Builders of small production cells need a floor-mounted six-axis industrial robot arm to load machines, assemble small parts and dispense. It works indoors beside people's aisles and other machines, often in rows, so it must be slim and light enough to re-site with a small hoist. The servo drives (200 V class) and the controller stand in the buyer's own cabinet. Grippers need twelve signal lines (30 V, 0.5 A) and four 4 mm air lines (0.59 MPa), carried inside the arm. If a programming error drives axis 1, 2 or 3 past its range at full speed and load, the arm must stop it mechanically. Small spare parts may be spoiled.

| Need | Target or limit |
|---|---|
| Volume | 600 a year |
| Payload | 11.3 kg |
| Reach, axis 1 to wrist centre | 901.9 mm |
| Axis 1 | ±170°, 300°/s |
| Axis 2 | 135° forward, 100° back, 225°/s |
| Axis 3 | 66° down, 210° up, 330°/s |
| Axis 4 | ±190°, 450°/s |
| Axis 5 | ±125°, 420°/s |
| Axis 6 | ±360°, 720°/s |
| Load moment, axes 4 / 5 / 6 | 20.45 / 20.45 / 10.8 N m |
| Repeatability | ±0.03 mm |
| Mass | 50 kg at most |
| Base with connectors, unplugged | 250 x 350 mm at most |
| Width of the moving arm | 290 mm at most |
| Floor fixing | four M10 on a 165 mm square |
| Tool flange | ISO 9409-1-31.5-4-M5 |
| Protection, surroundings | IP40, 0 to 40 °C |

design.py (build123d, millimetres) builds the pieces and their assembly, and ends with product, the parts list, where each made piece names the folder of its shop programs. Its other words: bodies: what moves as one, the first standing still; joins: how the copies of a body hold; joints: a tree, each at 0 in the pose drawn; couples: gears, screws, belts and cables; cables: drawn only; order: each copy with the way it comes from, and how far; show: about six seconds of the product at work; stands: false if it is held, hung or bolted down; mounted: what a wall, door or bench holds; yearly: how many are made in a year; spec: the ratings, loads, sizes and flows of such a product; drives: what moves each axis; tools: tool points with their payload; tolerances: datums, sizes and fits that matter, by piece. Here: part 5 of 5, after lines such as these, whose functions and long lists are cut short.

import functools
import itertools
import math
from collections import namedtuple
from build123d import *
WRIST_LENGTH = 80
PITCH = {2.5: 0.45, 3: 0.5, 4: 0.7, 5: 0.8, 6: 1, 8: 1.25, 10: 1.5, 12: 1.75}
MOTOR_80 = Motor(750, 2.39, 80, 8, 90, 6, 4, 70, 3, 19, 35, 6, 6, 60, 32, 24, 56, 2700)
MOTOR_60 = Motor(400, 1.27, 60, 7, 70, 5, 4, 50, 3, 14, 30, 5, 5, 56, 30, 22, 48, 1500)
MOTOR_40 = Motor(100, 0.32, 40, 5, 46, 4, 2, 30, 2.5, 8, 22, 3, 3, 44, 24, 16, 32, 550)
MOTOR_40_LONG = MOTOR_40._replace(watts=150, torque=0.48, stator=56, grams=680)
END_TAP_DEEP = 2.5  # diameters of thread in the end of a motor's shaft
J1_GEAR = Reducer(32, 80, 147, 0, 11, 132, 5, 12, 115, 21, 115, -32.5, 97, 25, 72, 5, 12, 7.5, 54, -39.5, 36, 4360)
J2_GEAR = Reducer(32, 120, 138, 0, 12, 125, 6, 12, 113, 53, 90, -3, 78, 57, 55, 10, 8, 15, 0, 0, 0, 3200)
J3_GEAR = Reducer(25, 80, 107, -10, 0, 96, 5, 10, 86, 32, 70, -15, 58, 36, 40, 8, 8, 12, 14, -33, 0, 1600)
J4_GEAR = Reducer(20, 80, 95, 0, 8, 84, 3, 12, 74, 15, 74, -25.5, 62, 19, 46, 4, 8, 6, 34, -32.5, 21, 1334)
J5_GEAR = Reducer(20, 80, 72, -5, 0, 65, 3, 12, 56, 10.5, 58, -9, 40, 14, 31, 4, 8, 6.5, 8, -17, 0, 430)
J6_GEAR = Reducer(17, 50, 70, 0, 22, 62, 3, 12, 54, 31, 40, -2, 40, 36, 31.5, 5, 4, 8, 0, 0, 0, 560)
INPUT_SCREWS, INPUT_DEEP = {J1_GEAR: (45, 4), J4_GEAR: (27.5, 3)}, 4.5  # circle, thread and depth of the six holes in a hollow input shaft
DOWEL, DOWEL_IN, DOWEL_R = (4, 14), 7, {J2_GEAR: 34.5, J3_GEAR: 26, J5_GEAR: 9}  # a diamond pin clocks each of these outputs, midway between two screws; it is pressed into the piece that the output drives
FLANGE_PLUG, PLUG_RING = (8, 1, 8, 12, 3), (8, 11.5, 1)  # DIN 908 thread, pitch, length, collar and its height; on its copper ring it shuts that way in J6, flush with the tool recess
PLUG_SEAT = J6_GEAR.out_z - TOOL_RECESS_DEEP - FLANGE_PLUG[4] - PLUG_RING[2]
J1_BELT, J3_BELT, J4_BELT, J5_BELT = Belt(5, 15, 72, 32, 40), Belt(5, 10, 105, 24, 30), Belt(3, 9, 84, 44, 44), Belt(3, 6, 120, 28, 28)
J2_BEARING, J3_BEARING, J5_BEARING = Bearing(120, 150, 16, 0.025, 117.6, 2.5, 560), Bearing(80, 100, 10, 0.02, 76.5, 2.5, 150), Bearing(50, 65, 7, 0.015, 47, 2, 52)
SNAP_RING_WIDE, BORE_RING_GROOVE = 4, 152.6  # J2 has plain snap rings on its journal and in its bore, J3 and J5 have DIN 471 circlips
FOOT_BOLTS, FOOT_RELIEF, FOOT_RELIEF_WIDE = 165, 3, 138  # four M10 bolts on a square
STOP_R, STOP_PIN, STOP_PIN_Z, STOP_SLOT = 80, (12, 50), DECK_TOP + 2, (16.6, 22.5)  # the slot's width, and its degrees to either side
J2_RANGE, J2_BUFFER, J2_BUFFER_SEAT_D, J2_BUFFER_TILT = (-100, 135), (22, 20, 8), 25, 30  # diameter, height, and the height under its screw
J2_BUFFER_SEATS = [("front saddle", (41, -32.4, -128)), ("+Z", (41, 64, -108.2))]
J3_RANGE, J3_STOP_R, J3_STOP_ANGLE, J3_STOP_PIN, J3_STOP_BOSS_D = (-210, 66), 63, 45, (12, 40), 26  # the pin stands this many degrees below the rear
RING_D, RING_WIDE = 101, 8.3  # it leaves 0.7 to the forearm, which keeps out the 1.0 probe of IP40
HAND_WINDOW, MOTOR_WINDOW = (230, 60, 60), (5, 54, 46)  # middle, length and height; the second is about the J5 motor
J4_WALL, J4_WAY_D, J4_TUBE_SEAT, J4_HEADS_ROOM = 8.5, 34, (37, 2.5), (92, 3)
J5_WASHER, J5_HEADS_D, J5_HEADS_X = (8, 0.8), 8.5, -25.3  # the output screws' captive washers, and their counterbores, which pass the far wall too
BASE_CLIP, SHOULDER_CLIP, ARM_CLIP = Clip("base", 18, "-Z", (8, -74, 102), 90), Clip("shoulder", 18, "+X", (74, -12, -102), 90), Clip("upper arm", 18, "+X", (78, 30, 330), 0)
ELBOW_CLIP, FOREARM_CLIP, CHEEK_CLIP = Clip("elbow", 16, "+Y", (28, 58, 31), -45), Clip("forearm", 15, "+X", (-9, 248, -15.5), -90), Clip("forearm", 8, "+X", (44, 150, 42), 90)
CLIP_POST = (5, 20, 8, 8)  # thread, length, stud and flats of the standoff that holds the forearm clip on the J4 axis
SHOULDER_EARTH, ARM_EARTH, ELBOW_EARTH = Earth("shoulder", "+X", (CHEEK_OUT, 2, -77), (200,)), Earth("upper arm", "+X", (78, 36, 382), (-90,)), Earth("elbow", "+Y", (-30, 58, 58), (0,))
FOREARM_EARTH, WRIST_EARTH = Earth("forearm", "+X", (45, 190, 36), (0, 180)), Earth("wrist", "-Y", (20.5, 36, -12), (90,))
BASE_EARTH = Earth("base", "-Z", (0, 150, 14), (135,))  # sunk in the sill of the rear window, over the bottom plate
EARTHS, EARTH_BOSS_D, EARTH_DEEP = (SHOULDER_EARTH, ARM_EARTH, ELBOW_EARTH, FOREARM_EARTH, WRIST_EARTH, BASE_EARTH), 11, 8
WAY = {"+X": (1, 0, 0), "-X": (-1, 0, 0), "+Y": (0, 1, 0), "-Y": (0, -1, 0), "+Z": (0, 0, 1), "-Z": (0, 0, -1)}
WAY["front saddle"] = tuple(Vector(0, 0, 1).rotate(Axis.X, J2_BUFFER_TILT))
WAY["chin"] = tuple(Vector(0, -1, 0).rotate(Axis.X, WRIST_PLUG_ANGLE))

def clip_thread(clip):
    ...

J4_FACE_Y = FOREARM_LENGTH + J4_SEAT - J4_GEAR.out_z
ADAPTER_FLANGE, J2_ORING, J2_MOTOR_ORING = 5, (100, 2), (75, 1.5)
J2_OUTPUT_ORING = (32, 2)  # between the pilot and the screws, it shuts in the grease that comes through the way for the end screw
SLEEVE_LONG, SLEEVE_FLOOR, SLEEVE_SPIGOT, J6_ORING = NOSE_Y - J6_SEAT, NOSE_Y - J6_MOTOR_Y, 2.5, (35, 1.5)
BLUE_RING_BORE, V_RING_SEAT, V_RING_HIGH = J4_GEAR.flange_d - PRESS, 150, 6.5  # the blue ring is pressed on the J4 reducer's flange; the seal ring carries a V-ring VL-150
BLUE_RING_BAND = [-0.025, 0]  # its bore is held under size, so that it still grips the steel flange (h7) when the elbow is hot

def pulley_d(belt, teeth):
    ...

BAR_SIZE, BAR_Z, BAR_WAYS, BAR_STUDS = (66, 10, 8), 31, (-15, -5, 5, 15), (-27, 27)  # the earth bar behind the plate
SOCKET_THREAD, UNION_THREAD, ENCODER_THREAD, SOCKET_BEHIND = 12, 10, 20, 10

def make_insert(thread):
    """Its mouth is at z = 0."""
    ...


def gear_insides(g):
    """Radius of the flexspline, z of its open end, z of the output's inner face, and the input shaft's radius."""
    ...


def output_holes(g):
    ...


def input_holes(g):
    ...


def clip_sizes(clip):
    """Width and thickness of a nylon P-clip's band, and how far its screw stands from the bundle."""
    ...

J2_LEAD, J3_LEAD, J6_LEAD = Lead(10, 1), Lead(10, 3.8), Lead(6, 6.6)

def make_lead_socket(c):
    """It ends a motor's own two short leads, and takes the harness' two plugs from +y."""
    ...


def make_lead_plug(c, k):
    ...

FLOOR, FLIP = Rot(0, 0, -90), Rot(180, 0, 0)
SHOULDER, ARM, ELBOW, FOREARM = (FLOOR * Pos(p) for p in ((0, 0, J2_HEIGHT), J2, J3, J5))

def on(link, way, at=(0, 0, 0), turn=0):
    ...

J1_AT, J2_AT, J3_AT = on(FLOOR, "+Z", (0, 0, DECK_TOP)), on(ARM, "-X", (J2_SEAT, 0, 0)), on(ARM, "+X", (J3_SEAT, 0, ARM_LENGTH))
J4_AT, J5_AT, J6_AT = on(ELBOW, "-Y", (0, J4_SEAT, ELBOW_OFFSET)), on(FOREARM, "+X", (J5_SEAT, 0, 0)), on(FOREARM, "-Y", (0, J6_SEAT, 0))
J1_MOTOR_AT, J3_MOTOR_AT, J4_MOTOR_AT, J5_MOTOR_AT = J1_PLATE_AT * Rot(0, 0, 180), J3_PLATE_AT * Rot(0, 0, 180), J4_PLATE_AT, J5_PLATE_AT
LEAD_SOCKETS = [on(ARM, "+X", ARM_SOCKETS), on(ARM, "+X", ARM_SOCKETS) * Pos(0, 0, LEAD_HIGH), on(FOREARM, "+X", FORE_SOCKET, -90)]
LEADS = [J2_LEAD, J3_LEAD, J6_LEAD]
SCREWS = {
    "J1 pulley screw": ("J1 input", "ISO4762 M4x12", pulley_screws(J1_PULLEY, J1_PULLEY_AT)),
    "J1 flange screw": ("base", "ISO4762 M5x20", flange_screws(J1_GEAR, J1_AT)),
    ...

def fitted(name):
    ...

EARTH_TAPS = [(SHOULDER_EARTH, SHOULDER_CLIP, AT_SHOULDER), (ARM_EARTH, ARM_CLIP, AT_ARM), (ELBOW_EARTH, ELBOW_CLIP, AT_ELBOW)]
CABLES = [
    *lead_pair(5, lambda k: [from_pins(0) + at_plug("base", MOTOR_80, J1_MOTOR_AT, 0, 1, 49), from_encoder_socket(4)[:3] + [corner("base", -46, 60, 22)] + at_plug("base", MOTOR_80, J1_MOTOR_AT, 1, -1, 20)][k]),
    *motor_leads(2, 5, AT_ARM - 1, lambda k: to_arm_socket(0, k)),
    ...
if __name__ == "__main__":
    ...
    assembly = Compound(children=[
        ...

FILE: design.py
        LEAD_SOCKETS[1] * make_lead_socket(J3_LEAD),  # J3 lead socket-1
        LEAD_SOCKETS[1] * make_lead_plug(J3_LEAD, 0),  # J3 power plug-1
        LEAD_SOCKETS[1] * make_lead_plug(J3_LEAD, 1),  # J3 encoder plug-1
        LEAD_SOCKETS[2] * make_lead_socket(J6_LEAD),  # J6 lead socket-1
        LEAD_SOCKETS[2] * make_lead_plug(J6_LEAD, 0),  # J6 power plug-1
        LEAD_SOCKETS[2] * make_lead_plug(J6_LEAD, 1),  # J6 encoder plug-1
        *fitted("J1 pulley screw"),  # J1 pulley screw
        *fitted("J1 flange screw"),  # J1 flange screw
        *fitted("J1 output screw"),  # J1 output screw
        *fitted("J1 tube screw"),  # J1 tube screw
        *fitted("Turntable screw"),  # Turntable screw
        *fitted("J1 motor screw"),  # J1 motor screw
        *fitted("J1 plate screw"),  # J1 plate screw
        *fitted("J1 set screw"),  # J1 set screw
        *fitted("J1 block screw"),  # J1 block screw
        *fitted("J1 jack screw"),  # J1 jack screw
        *fitted("J2 motor screw"),  # J2 motor screw
        *fitted("J2 end screw"),  # J2 end screw
        *fitted("J2 flange screw"),  # J2 flange screw
        *fitted("J2 output screw"),  # J2 output screw
        *fitted("J2 plate screw"),  # J2 plate screw
        *fitted("J2 buffer screw"),  # J2 buffer screw
        *fitted("J2 journal screw"),  # J2 journal screw
        *fitted("Guide screw"),  # Guide screw
        *fitted("Shoe screw"),  # Shoe screw
        *fitted("J3 flange screw"),  # J3 flange screw
        *fitted("J3 output screw"),  # J3 output screw
        *fitted("J3 journal screw"),  # J3 journal screw
        *fitted("J3 motor screw"),  # J3 motor screw
        *fitted("J3 plate screw"),  # J3 plate screw
        *fitted("J3 set screw"),  # J3 set screw
        *fitted("J3 input set screw"),  # J3 input set screw
        *fitted("J3 block screw"),  # J3 block screw
        *fitted("J3 jack screw"),  # J3 jack screw
        *fitted("J4 pulley screw"),  # J4 pulley screw
        *fitted("J4 flange screw"),  # J4 flange screw
        *fitted("J4 output screw"),  # J4 output screw
        *fitted("J4 motor screw"),  # J4 motor screw
        *fitted("J4 plate screw"),  # J4 plate screw
        *fitted("J4 set screw"),  # J4 set screw
        *fitted("J4 draw screw"),  # J4 draw screw
        *fitted("J5 flange screw"),  # J5 flange screw
        *fitted("J5 output screw"),  # J5 output screw
        *fitted("J5 journal screw"),  # J5 journal screw
        *fitted("J5 motor screw"),  # J5 motor screw
        *fitted("J5 plate screw"),  # J5 plate screw
        *fitted("J5 set screw"),  # J5 set screw
        *fitted("J5 input set screw"),  # J5 input set screw
        *fitted("J5 block screw"),  # J5 block screw
        *fitted("J5 jack screw"),  # J5 jack screw
        *fitted("J6 motor screw"),  # J6 motor screw
        *fitted("J6 end screw"),  # J6 end screw
        *fitted("J6 flange screw"),  # J6 flange screw
        *fitted("J6 wrist screw"),  # J6 wrist screw
        *fitted("Base clip screw"),  # Base clip screw
        *fitted("Shoulder clip screw"),  # Shoulder clip screw
        *fitted("Arm clip screw"),  # Arm clip screw
        *fitted("Elbow clip screw"),  # Elbow clip screw
        *fitted("Forearm clip screw"),  # Forearm clip screw
        *fitted("Cheek clip screw"),  # Cheek clip screw
        *fitted("Arm socket screw"),  # Arm socket screw
        *fitted("Forearm socket screw"),  # Forearm socket screw
        *fitted("Base plug"),  # Base plug
        *fitted("Bottom plate screw"),  # Bottom plate screw
        *fitted("Board screw"),  # Board screw
        *fitted("Hatch screw"),  # Hatch screw
        *fitted("Connector plate screw"),  # Connector plate screw
        *fitted("Main connector screw"),  # Main connector screw
        *fitted("Earth stud"),  # Earth stud
        *fitted("Base earth screw"),  # Base earth screw
        *fitted("Shoulder earth screw"),  # Shoulder earth screw
        *fitted("Arm earth screw"),  # Arm earth screw
        *fitted("Elbow earth screw"),  # Elbow earth screw
        *fitted("Forearm earth screw"),  # Forearm earth screw
        *fitted("Wrist earth screw"),  # Wrist earth screw
        *fitted("Shoulder plug"),  # Shoulder plug
        *fitted("Shoulder cover screw"),  # Shoulder cover screw
        *fitted("Arm cover screw"),  # Arm cover screw
        *[at * make_insert(4) for at in SCREWS["Arm cover plug"][2]],  # Arm cover insert
        *fitted("Arm cover plug"),  # Arm cover plug
        *fitted("Cap screw"),  # Cap screw
        *fitted("Forearm cover screw"),  # Forearm cover screw
        *[at * make_insert(3) for at in SCREWS["Forearm cover plug"][2]],  # Forearm cover insert
        *fitted("Forearm cover plug"),  # Forearm cover plug
        *fitted("Forearm plug"),  # Forearm plug
        *fitted("Panel screw"),  # Panel screw
        *fitted("Fork plate screw"),  # Fork plate screw
        *fitted("Wrist plug"),  # Wrist plug
    ])


# ================================================================ the product
WHITE, CAST, BAR, SHEET_METAL = "#eeeef3 paint", "aluminium A356", "aluminium 6061-T6", "aluminium 5052-H32"


def made(material, finish, *names):
    return {name: {"folder": name.lower().replace(" ", "_"), "material": material, "finish": finish} for name in names}


def bought(name, material, finish, grams, **more):
    return {"bought": name, "material": material, "finish": finish, "grams": round(grams, 1), **more}


def thread(d, start, way, deep, male=False, pitch=None):
    return {"male": male, "d": d, "pitch": pitch or PITCH[d], "from": list(start), "to": list(Vector(start) + Vector(WAY[way]) * deep)}


def motor_pieces(m):
    name = f"AC servomotor 200 V {m.watts} W, {m.frame} frame, {m.torque} N m, 6000 rpm, with shaft seal, 24 V brake, 23 bit absolute encoder, and unlike plugs for power ({20 if m.frame > 40 else 6} A) and encoder (screened)"
    shares = (("stator", "steel and copper", "black paint", 0.55), ("rotor", "steel", "bright steel", 0.2), ("brake", "steel", "dark grey paint", 0.2), ("encoder", "PA6-GF30", "black plastic", 0.044),
              ("power plug", "PA6-GF30", "black plastic", 0.002), ("encoder plug", "PA6-GF30", "black plastic", 0.002))
    end_tap = {"threads": [thread(m.end_tap, (0, 0, m.shaft_long), "-Z", END_TAP_DEEP * m.end_tap)]}
    return {f"{m.watts} W {part}": bought(name, material, finish, share * m.grams, **(end_tap if part == "rotor" else {})) for part, material, finish, share in shares}


def gear_pieces(joint, g, kind, rated, average, output=None):
    bearings = "input bearings and crossed roller bearing" if g.in_d else "crossed roller bearing"
    name, finish = f"strain wave reducer, {kind} size {g.size}, {g.ratio} to 1, {rated} N m at 2000 rpm, {average} N m average load, with {bearings}", "blackened steel" if output else "grey steel"
    plug = [thread(FLANGE_PLUG[0], (0, 0, PLUG_SEAT), "-Z", PLUG_SEAT - gear_insides(g)[2] + 2, pitch=FLANGE_PLUG[1])] if output else []
    taps = {"threads": [thread(INPUT_SCREWS[g][1], p, "+Z", INPUT_DEEP) for p in input_holes(g)]} if g.bore else {}
    case, cup, cam = {J5_GEAR: (0.44, 0.26, 0.3), J6_GEAR: (0.74, 0.18, 0.08)}.get(g, (0.66, 0.18, 0.16))
    return {f"{joint} reducer housing": bought(name, "alloy steel", finish, case * g.grams),
            output or f"{joint} reducer output": bought(name, "bearing steel", finish, cup * g.grams, threads=[thread(g.out_screw, p, "-Z", g.out_deep) for p in output_holes(g)] + plug),
            f"{joint} wave generator": bought(name, "alloy steel", "bright steel", cam * g.grams, **taps)}


def pulley_piece(belt, teeth, motor, flanges="two flanges"):
    d = pulley_d(belt, teeth)
    return bought(f"timing pulley HTD {belt.pitch}M, {teeth} teeth, {belt.wide} mm belt, {flanges}, bore {motor.shaft}, keyway", "aluminium", "aluminium", 0.002 * (d**2 - motor.shaft**2) * (belt.wide + 3),
                  threads=[thread(4, (0, motor.shaft / 2, 0), "+Y", (d - motor.shaft) / 2)])


def belt_piece(belt):
    return bought(f"timing belt HTD {belt.pitch}M, {belt.wide} wide, endless, {belt.teeth * belt.pitch} long", "rubber", "black rubber", 0.0008 * belt.teeth * belt.pitch**2 * belt.wide)


def bearing_pieces(joint, b):
    name = f"sealed thin section ball bearing {b.bore} x {b.outer} x {b.wide}"
    ring, grams = ("shaft snap ring SW", 0.025 * b.bore * SNAP_RING_WIDE * b.clip) if b is J2_BEARING else ("shaft circlip DIN 471", 0.0016 * b.bore**2 * b.clip)
    return {f"{joint} bearing inner ring": bought(name, "bearing steel", "ground steel", 0.4 * b.grams), f"{joint} bearing outer ring": bought(name, "bearing steel", "ground steel", 0.6 * b.grams),
            f"{joint} circlip": bought(f"{ring} {b.bore} x {b.clip}, groove {b.groove}", "spring steel", "blackened steel", grams, flexible=True)}


def lead_pieces(joint, c):
    name = f"twin wire-to-wire connector on 3 mm, latched, 600 V 12.5 A: {c.poles} poles for power and 9 for signals, key {'ABC'[LEADS.index(c)]}"
    return {f"{joint} {part}": bought(name, "PA6-GF30", "black plastic", grams) for part, grams in (("lead socket", 4 + 0.3 * c.poles), ("power plug", 0.3 * c.poles), ("encoder plug", 2))}


def clip_piece(clip):
    return bought(f"nylon P-clip {clip.d} mm, {clip_sizes(clip)[0]} wide, M{clip_thread(clip)}, black", "PA6", "black plastic", 0.05 * clip.d + 0.35 if clip.d < 12 else 0.07 * clip.d + 0.52)


def all_of(name, first=0, last=None):
    return [f"{name}-{k + 1}" for k in range(len(SCREWS[name][2]))][first:last]


def one(*names):
    return [name + "-1" for name in names]


def several(name, first, last):
    return [f"{name}-{k}" for k in range(first, last + 1)]


def motor_copies(watts, k):
    """All of a motor that stands still."""
    return [f"{watts} W {part}-{k}" for part in ("stator", "brake", "encoder", "power plug", "encoder plug")]


def lead_copies(joint):
    return one(f"{joint} lead socket", f"{joint} power plug", f"{joint} encoder plug")


def earth_copies(earth):
    """Its washer, its lugs, and the splice of its tap."""
    k = EARTHS.index(earth)
    before = sum(len(other.turns) for other in EARTHS[:k])
    return [f"Earth washer-{len(BAR_STUDS) + k + 1}", *several("Earth lug", before + 1, before + len(earth.turns)), *[f"Earth splice-{k + 1}"] * (k < len(EARTH_TAPS))]


def body(name, *copies):
    return {name: [c for group in copies for c in group] + [c for screw, (carrier, *_) in SCREWS.items() if carrier == name for c in all_of(screw)]}


def direction(way):
    """way: a named side of the robot, or a place whose z is the side."""
    return [round(v, 6) for v in Plane(on(FLOOR, way) if isinstance(way, str) else way).z_dir]


def put(copies, way, travel):
    return {"put": all_of(copies) if isinstance(copies, str) else copies, "from": direction(way), "travel": travel}


def built_aside(name, first, steps, way, travel):
    return [{"group": name, "steps": [{"put": first}, *steps]}, put(["@" + name], way, travel)]


def tightened(name):
    return put(name, SCREWS[name][2][0], 45)


def whole_motor(watts, k):
    return [*motor_copies(watts, k), f"{watts} W rotor-{k}"]


def whole_gear(joint):
    return one(f"{joint} reducer housing", f"{joint} reducer output", f"{joint} wave generator")


def belt_drive(joint, watts, k, pulley, out, way, travel):
    """A motor gets its plate and pulley on the bench, and is then screwed into its link."""
    steps = [put(one(f"{joint} motor plate"), out, 50), tightened(f"{joint} motor screw"), put([pulley], out, 40), tightened(f"{joint} set screw")]
    return [*built_aside(f"{joint} drive", whole_motor(watts, k), steps, way, travel), put(f"{joint} plate screw", way, travel)]


def tensioner(joint, k, way, travel):
    return [*built_aside(f"{joint} tensioner", [f"Tension block-{k}"], [tightened(f"{joint} jack screw")], way, travel), tightened(f"{joint} block screw")]


def belt_on(joint):
    return {"put": one(f"{joint} belt"), "in_place": "wound"}  # it is endless: hung on the motor's pulley and pushed sideways on to the other, which has no flanges; the motor is then slid away


def bearing_on(joint):
    return [put(one(f"{joint} bearing inner ring", f"{joint} bearing outer ring"), "+X", 50), put(one(f"{joint} circlip"), "+X", 30)]


def support(joint):
    """The bearing is pressed on the journal on the bench, by its inner ring. It slides into its seat, and centres the journal before the screws are tightened."""
    return [*built_aside(f"{joint} support", one(f"{joint} journal"), bearing_on(joint), "+X", 70), tightened(f"{joint} journal screw")]


def with_inserts(name, moulding, way, travel):
    """The inserts are melted in on the bench."""
    return built_aside(name, [moulding], [put(INSERTS[moulding], way, 15)], way, travel)


def covers_on(k, way, side, shoulder_cover, arm_cover):
    """The three covers of one side, with their screws and plugs."""
    screws = (("Shoulder cover screw", 7), ("Arm cover screw", 6), ("Forearm cover screw", 6), ("Shoulder plug", 1), ("Arm cover plug", 2), ("Forearm cover plug", 2))
    return [put(one(shoulder_cover), way, 50), *with_inserts(f"arm cover, {side} side", f"{arm_cover}-1", way, 50), *with_inserts(f"forearm cover, {side} side", f"Forearm cover-{k + 1}", way, 50),
            *[put(all_of(name, k * count, (k + 1) * count), way, 60) for name, count in screws]]


def earthed(earth, screw, travel):
    return [put([part], earth.way, travel) for part in earth_copies(earth) + one(screw)]


def ports(k, unions, outside, inside):
    return [put(several("Air union", *unions), outside, 30), put([f"User socket-{k}", *several("Union nut", *unions)], inside, 30), put([f"Socket nut-{k}"], outside, 30)]


def hinge(name, link, moves, at, axis, limits=None):
    return {"name": name, "type": "hinge", "on": link, "moves": moves, "at": list(at.position), "axis": direction(axis), **({"range": limits} if limits else {})}


def reduced(joint, g, sense=-1, output=None):
    return {"follows": f"{joint} input", "drive": joint, "ratio": sense * g.ratio, "between": one(f"{joint} wave generator", output or f"{joint} reducer output"), "unit": True}


def belted(joint, motor_pulley, pulley):
    return {"follows": f"{joint} motor", "drive": f"{joint} input", "between": [motor_pulley, pulley], "belt": f"{joint} belt-1"}


def drive(joint, watts, k, rated, peak, speed):
    return {"joint": joint, "by": [f"{watts} W stator-{k}", f"{watts} W rotor-{k}"], "rated": rated, "peak": peak, "speed": speed, "brake": True}


INSERTS = {"Arm cable cover-1": several("Arm cover insert", 1, 2), "Arm belt cover-1": several("Arm cover insert", 3, 4), "J2 cable guide-1": several("Guide insert", 1, 2),
           "Forearm cover-1": several("Forearm cover insert", 1, 2), "Forearm cover-2": several("Forearm cover insert", 3, 4)}
TOOL_POINT = list((FOREARM * Pos(0, -WRIST_LENGTH)).position)
product = {
    "name": "Six-axis industrial robot arm, 11.3 kg, 901.9 mm",
    "yearly": 600,
    "pieces": {
        **made(CAST, WHITE, "Base", "Shoulder", "Upper arm", "Elbow housing", "Forearm", "Wrist body"),
        **made("PC-ABS V0", WHITE, "Shoulder cable cover", "Shoulder drive cover", "Arm cable cover", "Arm belt cover", "Elbow cap", "Forearm cover"),
        **made(BAR, WHITE, "J6 sleeve"),
        **made(BAR, "#1470d2 anodised aluminium", "Blue ring"),
        **made(BAR, "#1b1b1d anodised aluminium", "J2 seal ring"),
        **made(BAR, "aluminium", "J2 motor adapter", "Tension block"),
        **made("aluminium 6063-T6", "#55554f anodised aluminium", "J1 pulley", "J4 pulley"),
        **made("aluminium 7075-T6", "aluminium", "Turntable", "J2 journal"),
        **made("steel C45", "blackened steel", "J2 output plate", "J3 journal", "J5 journal", "J3 clamp ring", "J4 clamp ring"),
        **made("alloy steel 42CrMo4", "blackened steel", "Stop post"),
        **made("acetal (POM)", "black plastic", "J1 cable tube", "J4 cable tube", "J2 cable guide", "J2 cable shoe", "J2 buffer", "J3 buffer"),
        **made("mild steel S235", "zinc steel", "J1 motor plate", "J3 motor plate", "J4 motor plate", "J5 motor plate"),
        **made(SHEET_METAL, "#eff1ef anodised aluminium", "Hatch plate", "Bottom plate", "User panel", "Fork plate", "Rating plate"),
        **made(SHEET_METAL, "aluminium", "Connector plate"),  # left bare, to be earthed by its bar
        **made("rubber NBR", "black rubber", "Hatch gasket", "Connector gasket"),
        **made("FR4", "green", "Battery board"),
        **motor_pieces(MOTOR_80), **motor_pieces(MOTOR_60), **motor_pieces(MOTOR_40_LONG), **motor_pieces(MOTOR_40),
        **gear_pieces("J1", J1_GEAR, "hollow shaft unit", 118, 167), **gear_pieces("J2", J2_GEAR, "high torque unit, keyed input bore,", 178, 281), **gear_pieces("J3", J3_GEAR, "high torque input shaft unit", 82, 113),
        **gear_pieces("J4", J4_GEAR, "hollow shaft unit", 34, 47), **gear_pieces("J5", J5_GEAR, "flat input shaft unit", 24, 33), **gear_pieces("J6", J6_GEAR, "flat wrist unit, keyed input bore,", 11, 18, "Tool flange"),
        "J1 motor pulley": pulley_piece(J1_BELT, J1_BELT.motor_teeth, MOTOR_80),
        "J3 motor pulley": pulley_piece(J3_BELT, J3_BELT.motor_teeth, MOTOR_60),
        "J3 pulley": pulley_piece(J3_BELT, J3_BELT.gear_teeth, MOTOR_60, "no flanges"),
        "J4 motor pulley": pulley_piece(J4_BELT, J4_BELT.motor_teeth, MOTOR_40),
        "J5 motor pulley": pulley_piece(J5_BELT, J5_BELT.motor_teeth, MOTOR_40),
        "J5 pulley": pulley_piece(J5_BELT, J5_BELT.gear_teeth, MOTOR_40, "no flanges"),

        "J1 belt": belt_piece(J1_BELT), "J3 belt": belt_piece(J3_BELT), "J4 belt": belt_piece(J4_BELT), "J5 belt": belt_piece(J5_BELT),
        **bearing_pieces("J2", J2_BEARING), **bearing_pieces("J3", J3_BEARING), **bearing_pieces("J5", J5_BEARING),
        "J2 bore ring": bought(f"bore snap ring SB {J2_BEARING.outer} x {J2_BEARING.clip}, groove {BORE_RING_GROOVE}", "spring steel", "blackened steel", 35, flexible=True),
        **{name: {"bought": "ORING {}x{}".format(*ring)} for name, ring in (("J2 O-ring", J2_ORING), ("J2 motor O-ring", J2_MOTOR_ORING), ("J2 output O-ring", J2_OUTPUT_ORING), ("J6 O-ring", J6_ORING))},
        "Main connector": bought("heavy-duty connector size 10B, bulkhead housing with two levers, 42 pole male crimp insert with earth, 250 V 10 A", "aluminium", "#c3c4c0 paint", 234),
        "User socket": bought("circular connector M12 A, 12 pins, panel, rear mount, 30 V, 1.5 A, short body", "brass", "nickel", 14, threads=[thread(SOCKET_THREAD, (0, 0, 0), "+Z", 16, True, 1)]),
        "Socket nut": bought("panel nut M12 x 1, 14 across flats", "brass", "nickel", 1.5, threads=[thread(SOCKET_THREAD, (0, 0, 0), "+Z", 3, False, 1)]),
        "Encoder socket": bought("circular connector M23, 19 pins, screened, panel, 100 V, 8 A", "brass", "nickel", 42, threads=[thread(ENCODER_THREAD, (0, 0, 0), "-Z", SOCKET_BEHIND, True, 1.5)]),
        "Encoder socket nut": bought("panel nut M20 x 1.5, 24 across flats", "brass", "nickel", 4.7, threads=[thread(ENCODER_THREAD, (0, 0, 0), "+Z", 3, False, 1.5)]),
        **lead_pieces("J2", J2_LEAD), **lead_pieces("J3", J3_LEAD), **lead_pieces("J6", J6_LEAD),
        "Air union": bought("push-in bulkhead union for 4 mm tube, M10 x 1, 10 bar", "brass", "nickel", 11, threads=[thread(UNION_THREAD, (0, 0, 0), "-Z", 11, True, 1)]),
        "Union nut": bought("panel nut M10 x 1, 12 across flats", "brass", "nickel", 1.2, threads=[thread(UNION_THREAD, (0, 0, 0), "+Z", 3, False, 1)]),
        "Trunk clip": clip_piece(BASE_CLIP), "Arm clip": clip_piece(ARM_CLIP), "Elbow clip": clip_piece(ELBOW_CLIP), "Forearm clip": clip_piece(FOREARM_CLIP), "Cheek clip": clip_piece(CHEEK_CLIP),
        "Clip post": bought("hexagon spacer M{} x {} with a stud of {}, {} across flats, nickel-plated brass".format(*CLIP_POST), "brass", "nickel", 9,
                            threads=[thread(CLIP_POST[0], (0, 0, 0), "-Z", CLIP_POST[2], True), thread(CLIP_POST[0], (0, 0, CLIP_POST[1]), "-Z", 2 * CLIP_POST[0])]),
        "Wrist bush": bought("slit sealing insert for an M40 cable gland, 2 holes for 4 mm leads and 1 for 3 mm", "rubber NBR", "black rubber", 6.5),
        "J2 V-ring": bought("V-ring seal VL-150", "rubber NBR", "black rubber", 19),
        "Stop pin": bought("hardened dowel pin {} m6 x {}, steel, ISO 8734 A".format(*STOP_PIN), "hardened steel, 60 HRC", "ground steel", 44),
        "Output dowel": bought("hardened locating dowel pin {} m6 x {} with a diamond head {} long, steel".format(*DOWEL, DOWEL_IN), "hardened steel, 60 HRC", "ground steel", 1.2),
        "J3 stop pin": bought("hardened dowel pin {} m6 x {} with an inner thread, steel, ISO 8735 A".format(*J3_STOP_PIN), "hardened steel, 60 HRC", "ground steel", 32),
        "Flange plug": bought("screw plug DIN 908 M{} x {}, steel, hexagon socket 4".format(*FLANGE_PLUG), "mild steel S235", "blackened steel", 5.1,
                              threads=[thread(FLANGE_PLUG[0], (0, 0, 0), "-Z", FLANGE_PLUG[2], True, FLANGE_PLUG[1])]),
        "Flange plug ring": bought("flat sealing ring DIN 7603 {} x {} x {}, copper, for M8".format(*PLUG_RING), "copper", "copper", 0.5),
        "Earth bar": bought(f"earth bar, nickel-plated brass, {len(BAR_WAYS)} screw terminals for 1.5 to 6 mm2, two holes for M5", "brass", "nickel", 42),
        "Earth washer": bought("serrated lock washer DIN 6798 A, M5", "spring steel", "zinc steel", 0.25), "Earth lug": bought("crimp ring terminal for 1.5 mm2, M5, tinned", "copper", "tin", 1),
        "Earth splice": bought("parallel crimp splice terminal for 2 x 1.5 mm2, insulated", "copper", "yellow plastic", 0.6),
        "Forearm plug washer": {"bought": "ISO7089 M6", "finish": "stainless steel"}, "Earth nut": {"bought": "ISO4032 M5"}, "Main connector nut": {"bought": "ISO4032 M4"}, "Standoff": {"bought": "STANDOFF M3x8"},
        "Arm cover insert": {"bought": "INSERT M4x6"}, "Forearm cover insert": {"bought": "INSERT M3x6"}, "Guide insert": {"bought": "INSERT M3x6"},
        **{name: {"bought": part, "finish": "blackened steel" if name.startswith(("J", "Turntable", "Shoulder plug")) else "stainless steel"} for name, (_, part, _) in SCREWS.items()},
        "J5 output screw": bought("socket cap screw M4 x 10, class 12.9, with a captive hardened washer {} x {}, ISO 10644".format(*J5_WASHER), "alloy steel", "blackened steel", 1.9,
                                  threads=[thread(4, (0, 0, 0), "-Z", 10 - J5_WASHER[1], True)]),
    },
    "bodies": {
        "base": one("Base"),
        **body("shoulder", one("Shoulder", "Shoulder cable cover", "Shoulder drive cover", "Turntable", "J1 cable tube", "J1 reducer output", "J2 reducer output", "J2 output plate", "J2 output O-ring", "J2 bearing outer ring", "J2 bore ring"),
               ["Stop pin-1", "Output dowel-1", "Trunk clip-2"], earth_copies(SHOULDER_EARTH), several("J2 buffer", 1, 2)),
        **body("upper arm", one("Upper arm", "Arm cable cover", "Arm belt cover", "J2 seal ring", "J2 reducer housing", "J2 motor adapter", "J2 O-ring", "J2 motor O-ring", "J2 journal", "J2 bearing inner ring", "J2 circlip",
                                "J3 reducer housing", "J3 belt", "J3 motor plate", "J3 bearing outer ring", "Arm clip", "J2 V-ring", "J2 cable guide", "J2 cable shoe", "J3 stop pin", "J3 buffer"),
               motor_copies(750, 2), motor_copies(400, 1), ["Tension block-2"], lead_copies("J2"), lead_copies("J3"), earth_copies(ARM_EARTH), several("Arm cover insert", 1, 4), several("Guide insert", 1, 2)),
        **body("elbow", one("Elbow housing", "Elbow cap", "Blue ring", "J3 reducer output", "J3 journal", "J3 bearing inner ring", "J3 circlip", "J4 reducer housing", "J4 belt", "J4 motor plate", "Elbow clip", "J3 clamp ring"),
               motor_copies(150, 1), ["Output dowel-2"], earth_copies(ELBOW_EARTH)),
        **body("forearm", one("Forearm", "User panel", "Fork plate", "J4 reducer output", "J4 cable tube", "J5 reducer housing", "J5 belt", "J5 motor plate", "J5 bearing outer ring", "Forearm clip", "Cheek clip", "Clip post", "J4 clamp ring"),
               several("Forearm cover", 1, 2), several("Forearm cover insert", 1, 4), several("Forearm plug washer", 1, 2), motor_copies(150, 2), ["Tension block-3", "User socket-2", "Socket nut-2"], lead_copies("J6"), earth_copies(FOREARM_EARTH), several("Air union", 5, 8), several("Union nut", 5, 8)),
        **body("wrist", one("Wrist body", "J5 reducer output", "J5 journal", "J5 bearing inner ring", "J5 circlip", "J6 reducer housing", "J6 sleeve", "Wrist bush"),
               several("J6 O-ring", 1, 2), motor_copies(100, 1), ["Output dowel-3"], earth_copies(WRIST_EARTH)),
        **body("flange", one("Tool flange", "Flange plug", "Flange plug ring")),
        **body("J1 input", one("J1 wave generator", "J1 pulley")), **body("J1 motor", one("750 W rotor", "J1 motor pulley")),
        **body("J2 input", ["750 W rotor-2", "J2 wave generator-1"]),
        **body("J3 input", one("J3 wave generator", "J3 pulley")), **body("J3 motor", one("400 W rotor", "J3 motor pulley")),
        **body("J4 input", one("J4 wave generator", "J4 pulley")), **body("J4 motor", one("150 W rotor", "J4 motor pulley")),
        **body("J5 input", one("J5 wave generator", "J5 pulley")), **body("J5 motor", ["150 W rotor-2", "J5 motor pulley-1"]),
        **body("J6 input", one("100 W rotor", "J6 wave generator")),
    },
    "joins": [
        ["Stop post-1", "Base-1", "press"], ["Stop pin-1", "Turntable-1", "press"], ["J3 stop pin-1", "Upper arm-1", "press"],
        *[[dowel, seat, "press"] for dowel, seat in zip(several("Output dowel", 1, 3), one("J2 output plate", "Elbow housing", "Wrist body"))],
        *[[insert, moulding, "press"] for moulding, inserts in INSERTS.items() for insert in inserts],  # set with heat
        ["J2 V-ring-1", "J2 seal ring-1", "press"], ["Wrist bush-1", "J5 journal-1", "press"],
        ["Blue ring-1", "J4 reducer housing-1", "press"], ["J2 seal ring-1", "Upper arm-1", "press"], ["Rating plate-1", "Base-1", "glue"],
        *[[post, "Bottom plate-1", "press"] for post in several("Standoff", 1, 4)],
        *[[f"{joint} bearing inner ring-1", f"{joint} journal-1", "press"] for joint in ("J2", "J3", "J5")],
        *[[f"{joint} bearing outer ring-1", link, "glue"] for joint, link in (("J3", "Upper arm-1"), ("J5", "Forearm-1"))],  # retaining compound; that of J2 only slides in its cheek, and is drawn out with the journal
        *[[f"{joint} circlip-1", f"{joint} journal-1", "snap"] for joint in ("J2", "J3", "J5")], ["J2 bore ring-1", "Shoulder-1", "snap"],
    ],
    "joints": [
        hinge("J1", "base", "shoulder", J1_AT, "+Z", [-170, 170]),
        hinge("J2", "shoulder", "upper arm", ARM, "+X", list(J2_RANGE)),  # plus leans forward
        hinge("J3", "upper arm", "elbow", ELBOW, "+X", list(J3_RANGE)),  # plus lowers the forearm
        hinge("J4", "elbow", "forearm", J4_AT, "-Y", [-190, 190]),
        hinge("J5", "forearm", "wrist", FOREARM, "+X", [-125, 125]),
        hinge("J6", "wrist", "flange", J6_AT, "-Y", [-360, 360]),
        *[hinge(name, link, name, at, axis) for name, link, at, axis in (
            ("J1 input", "base", J1_AT, "+Z"), ("J1 motor", "base", J1_MOTOR_AT, "+Z"), ("J2 input", "upper arm", J2_AT, "+X"), ("J3 input", "upper arm", J3_AT, "+X"), ("J3 motor", "upper arm", J3_MOTOR_AT, "+X"),
            ("J4 input", "elbow", J4_AT, "-Y"), ("J4 motor", "elbow", J4_MOTOR_AT, "-Y"), ("J5 input", "forearm", J5_AT, "+X"), ("J5 motor", "forearm", J5_MOTOR_AT, "+X"), ("J6 input", "wrist", J6_AT, "-Y"))],
    ],
    "couples": [
        reduced("J1", J1_GEAR), belted("J1", "J1 motor pulley-1", "J1 pulley-1"),
        reduced("J2", J2_GEAR, 1),  # here the housing turns and the output stands
        reduced("J3", J3_GEAR), belted("J3", "J3 motor pulley-1", "J3 pulley-1"),
        reduced("J4", J4_GEAR), belted("J4", "J4 motor pulley-1", "J4 pulley-1"),
        reduced("J5", J5_GEAR), belted("J5", "J5 motor pulley-1", "J5 pulley-1"),
        reduced("J6", J6_GEAR, output="Tool flange"),
    ],
    # rated: at most the motor's torque x ratio x 0.75, and under the reducer's largest average torque; peak: the reducer's repeated peak, which the driver keeps to
    "drives": [drive("J1", 750, 1, 165, 304, 300), drive("J2", 750, 2, 215, 459, 225), drive("J3", 400, 1, 95, 178, 330),
               drive("J4", 150, 1, 27, 74, 450), drive("J5", 150, 2, 24, 51, 420), drive("J6", 100, 1, 10.8, 23, 720)],
    "tools": [{"on": "Tool flange-1", "at": TOOL_POINT, "payload_kg": 11.3}],
    "cables": CABLES,
    "order": [
        {"put": one("Base")}, put(one("Stop post"), "+Z", 100), tightened("Base plug"),
        *built_aside("J1 reducer", whole_gear("J1"), [put(one("J1 pulley"), "-Z", 30), tightened("J1 pulley screw")], "+Z", 90), tightened("J1 flange screw"),
        *built_aside("turntable", one("Turntable"), [put(one("Stop pin"), "+Z", 45)], "+Z", 40), tightened("J1 output screw"),
        put(one("J1 cable tube"), "+Z", 110), tightened("J1 tube screw"),
        *built_aside("shoulder", one("Shoulder"), [put([f"{part}-{k + 1}"], way, 40) for k, (way, _) in enumerate(J2_BUFFER_SEATS) for part in ("J2 buffer", "J2 buffer screw")], "+Z", 40), put("Turntable screw", "-Z", 250),
        *tensioner("J1", 1, "-Z", 140), *belt_drive("J1", 750, 1, "J1 motor pulley-1", "+Z", "-Z", 170), belt_on("J1"),
        *built_aside("upper arm", one("Upper arm"), [put(one("J2 seal ring"), "-X", 60), put(one("J2 V-ring"), "-X", 60)], "+Z", 200),
        *built_aside("J2 drive", whole_motor(750, 2), [put(one("J2 motor O-ring"), "-X", 50), put(one("J2 motor adapter"), "-X", 50), tightened("J2 motor screw"),
                                                       put(one("J2 O-ring"), "-X", 30), put(whole_gear("J2"), "-X", 40), put("J2 end screw", "-X", 70)], "-X", 230),
        put("J2 flange screw", "-X", 100), *built_aside("J2 output plate", one("J2 output plate"), [put(["Output dowel-1"], "+X", 20), put(one("J2 output O-ring"), "+X", 20)], "-X", 40), tightened("J2 output screw"),
        tightened("J2 plate screw"), *support("J2"), put(one("J2 bore ring"), "+X", 30),
        *with_inserts("cable guide", "J2 cable guide-1", "+X", 60), tightened("Guide screw"), put(one("J2 cable shoe"), "+X", 30), tightened("Shoe screw"),
        *built_aside("elbow", one("Elbow housing"), [put(["Output dowel-2"], "-X", 40)], "+Z", 150), put(one("J3 buffer"), on(FLOOR, "+Y") * Rot(-J3_STOP_ANGLE, 0, 0), 60), put(one("J3 stop pin"), "-X", 50),
        *built_aside("J3 reducer", whole_gear("J3"), [put(one("J3 pulley"), "-X", 30), tightened("J3 input set screw")], "-X", 70), tightened("J3 flange screw"),
        put(one("J3 clamp ring"), "+X", 160), put("J3 output screw", "+X", 160), *support("J3"),
        *tensioner("J3", 2, "-X", 30), *belt_drive("J3", 400, 1, "J3 motor pulley-1", "-X", "-X", 140), belt_on("J3"),
        *built_aside("J4 reducer", whole_gear("J4"), [put(one("J4 pulley"), "+Y", 20), tightened("J4 pulley screw"), put(one("Blue ring"), "-Y", 30)], "-Y", 70), tightened("J4 flange screw"),
        *belt_drive("J4", 150, 1, "J4 motor pulley-1", "-Y", "+Y", 120), belt_on("J4"), put("J4 draw screw", "-Z", 25),
        *built_aside("forearm", one("Forearm"), [put(one("J4 cable tube"), "+Y", 30)], "-Y", 90),
        {"put": one("J4 clamp ring"), "path": [[v * (J4_FACE_Y - J4_WALL - HAND_WINDOW[0]) for v in direction("-Y")], [v * 100 for v in direction("+X")]]}, put("J4 output screw", "-Y", 380),
        put(one("Fork plate"), "-Y", 120), put("Fork plate screw", "-Y", 120), *built_aside("wrist", one("Wrist body"), [put(["Output dowel-3"], "-X", 20)], "-Y", 110), tightened("Wrist plug"),
        *built_aside("J5 reducer", whole_gear("J5"), [put(one("J5 pulley"), "-X", 20), tightened("J5 input set screw")], "-X", 40), tightened("J5 flange screw"),
        put("J5 output screw", "+X", 100), *support("J5"), *earthed(WRIST_EARTH, "Wrist earth screw", 90),
        *tensioner("J5", 3, "-X", 30), *belt_drive("J5", 150, 2, "J5 motor pulley-1", "-X", "-X", 125), belt_on("J5"),
        *built_aside("J6 drive", whole_motor(100, 1), [put(["J6 O-ring-1"], "-Y", 30), put(one("J6 sleeve"), "-Y", 30), tightened("J6 motor screw"), put(["J6 O-ring-2"], "-Y", 30),
                                                       put(one("J6 reducer housing", "Tool flange", "J6 wave generator"), "-Y", 30), tightened("J6 flange screw"), tightened("J6 end screw"),
                                                       put(one("Flange plug ring"), "-Y", 20), put(one("Flange plug"), "-Y", 20)], "-Y", 100),
        tightened("J6 wrist screw"), put(one("Wrist bush"), "+X", 40),
        put(one("Trunk clip"), "-Z", 120), put("Base clip screw", "-Z", 120), put(one("Elbow clip"), "+Y", 40), tightened("Elbow clip screw"), put(one("Clip post"), "+X", 100),
        put(["Trunk clip-2", *one("Arm clip", "Forearm clip", "Cheek clip")], "+X", 70), put(one("Shoulder clip screw", "Arm clip screw", "Forearm clip screw", "Cheek clip screw"), "+X", 70),
        *[put(lead_copies(joint), "+X", 60) for joint in ("J2", "J3", "J6")], put(one("Arm socket screw", "Forearm socket screw"), "+X", 50),
        *[step for earth, name in zip(EARTHS, ("Shoulder", "Arm", "Elbow", "Forearm")) for step in earthed(earth, f"{name} earth screw", 40)],
        *built_aside("user panel", one("User panel"), ports(2, (5, 8), "+Z", "-Z"), "+Z", 40), tightened("Panel screw"), put(several("Forearm plug washer", 1, 2), "+Z", 20), tightened("Forearm plug"),
        put(one("Connector gasket"), "+Y", 20),
        *built_aside("connector plate", one("Connector plate"), [put(one("Main connector"), "+Y", 20), tightened("Main connector screw"), put(several("Main connector nut", 1, 4), "-Y", 20),
                                                                 *ports(1, (1, 4), "+Y", "-Y"), put(one("Encoder socket"), "+Y", 30), put(one("Encoder socket nut"), "-Y", 20),
                                                                 tightened("Earth stud"), *[put(parts, "-Y", 25) for parts in (several("Earth washer", 1, 2), one("Earth bar"), several("Earth nut", 1, 2))]], "+Y", 30),
        tightened("Connector plate screw"), *earthed(BASE_EARTH, "Base earth screw", 40),
        *built_aside("bottom plate", one("Bottom plate"), [put(several("Standoff", 1, 4), "-Z", 15), put(one("Battery board"), "+Z", 20), tightened("Board screw")], "-Z", 50), tightened("Bottom plate screw"),
        put(one("Hatch gasket"), "+X", 20), put(one("Hatch plate"), "+X", 20), tightened("Hatch screw"), put(one("Rating plate"), "+X", 60),
        *covers_on(0, "+X", "cable", "Shoulder cable cover", "Arm cable cover"), *covers_on(1, "-X", "drive", "Shoulder drive cover", "Arm belt cover"),
        put(one("Elbow cap"), "+Y", 50), tightened("Cap screw"),
    ],
    "show": [{"move": {"J1": -85, "J2": 25, "J3": 5, "J5": 60}, "seconds": 1.1}, {"move": {"J2": 52, "J3": 8, "J5": 30, "J6": 90}, "seconds": 0.7}, {"move": {"J2": 10, "J3": -10, "J5": 80}, "seconds": 0.6},
             {"move": {"J1": 95, "J2": -15, "J3": -25, "J4": 150, "J5": -50, "J6": -270}, "seconds": 1.5}, {"move": {"J2": 50, "J3": 0, "J4": 0, "J5": 40, "J6": -90}, "seconds": 1.1},
             {"move": {"J1": 0, "J2": 0, "J3": 0, "J4": 0, "J5": 0, "J6": 0}, "seconds": 1.2}],
    "tolerances": {"Blue ring": {"features": [{"at": [BLUE_RING_BORE / 2, 0, RING_WIDE / 2], "size": BLUE_RING_BAND}]}},
    "stands": False,
    "mounted": ["Base-1"],
    "spec": {"grams": 45000, "volts": 200, "ip": 40, "mates": [["Base-1", f"holes {FOOT_BOLTS}"], ["Tool flange-1", "PCD 31.5"]],
             "loads": [{"on": "Tool flange-1", "newtons": 111, "way": [0, 0, -1], "at": TOOL_POINT}, *[{"joint": joint, "newton_metres": torque} for joint, torque in (("J4", 20.45), ("J5", 20.45), ("J6", 10.8))]]},
}
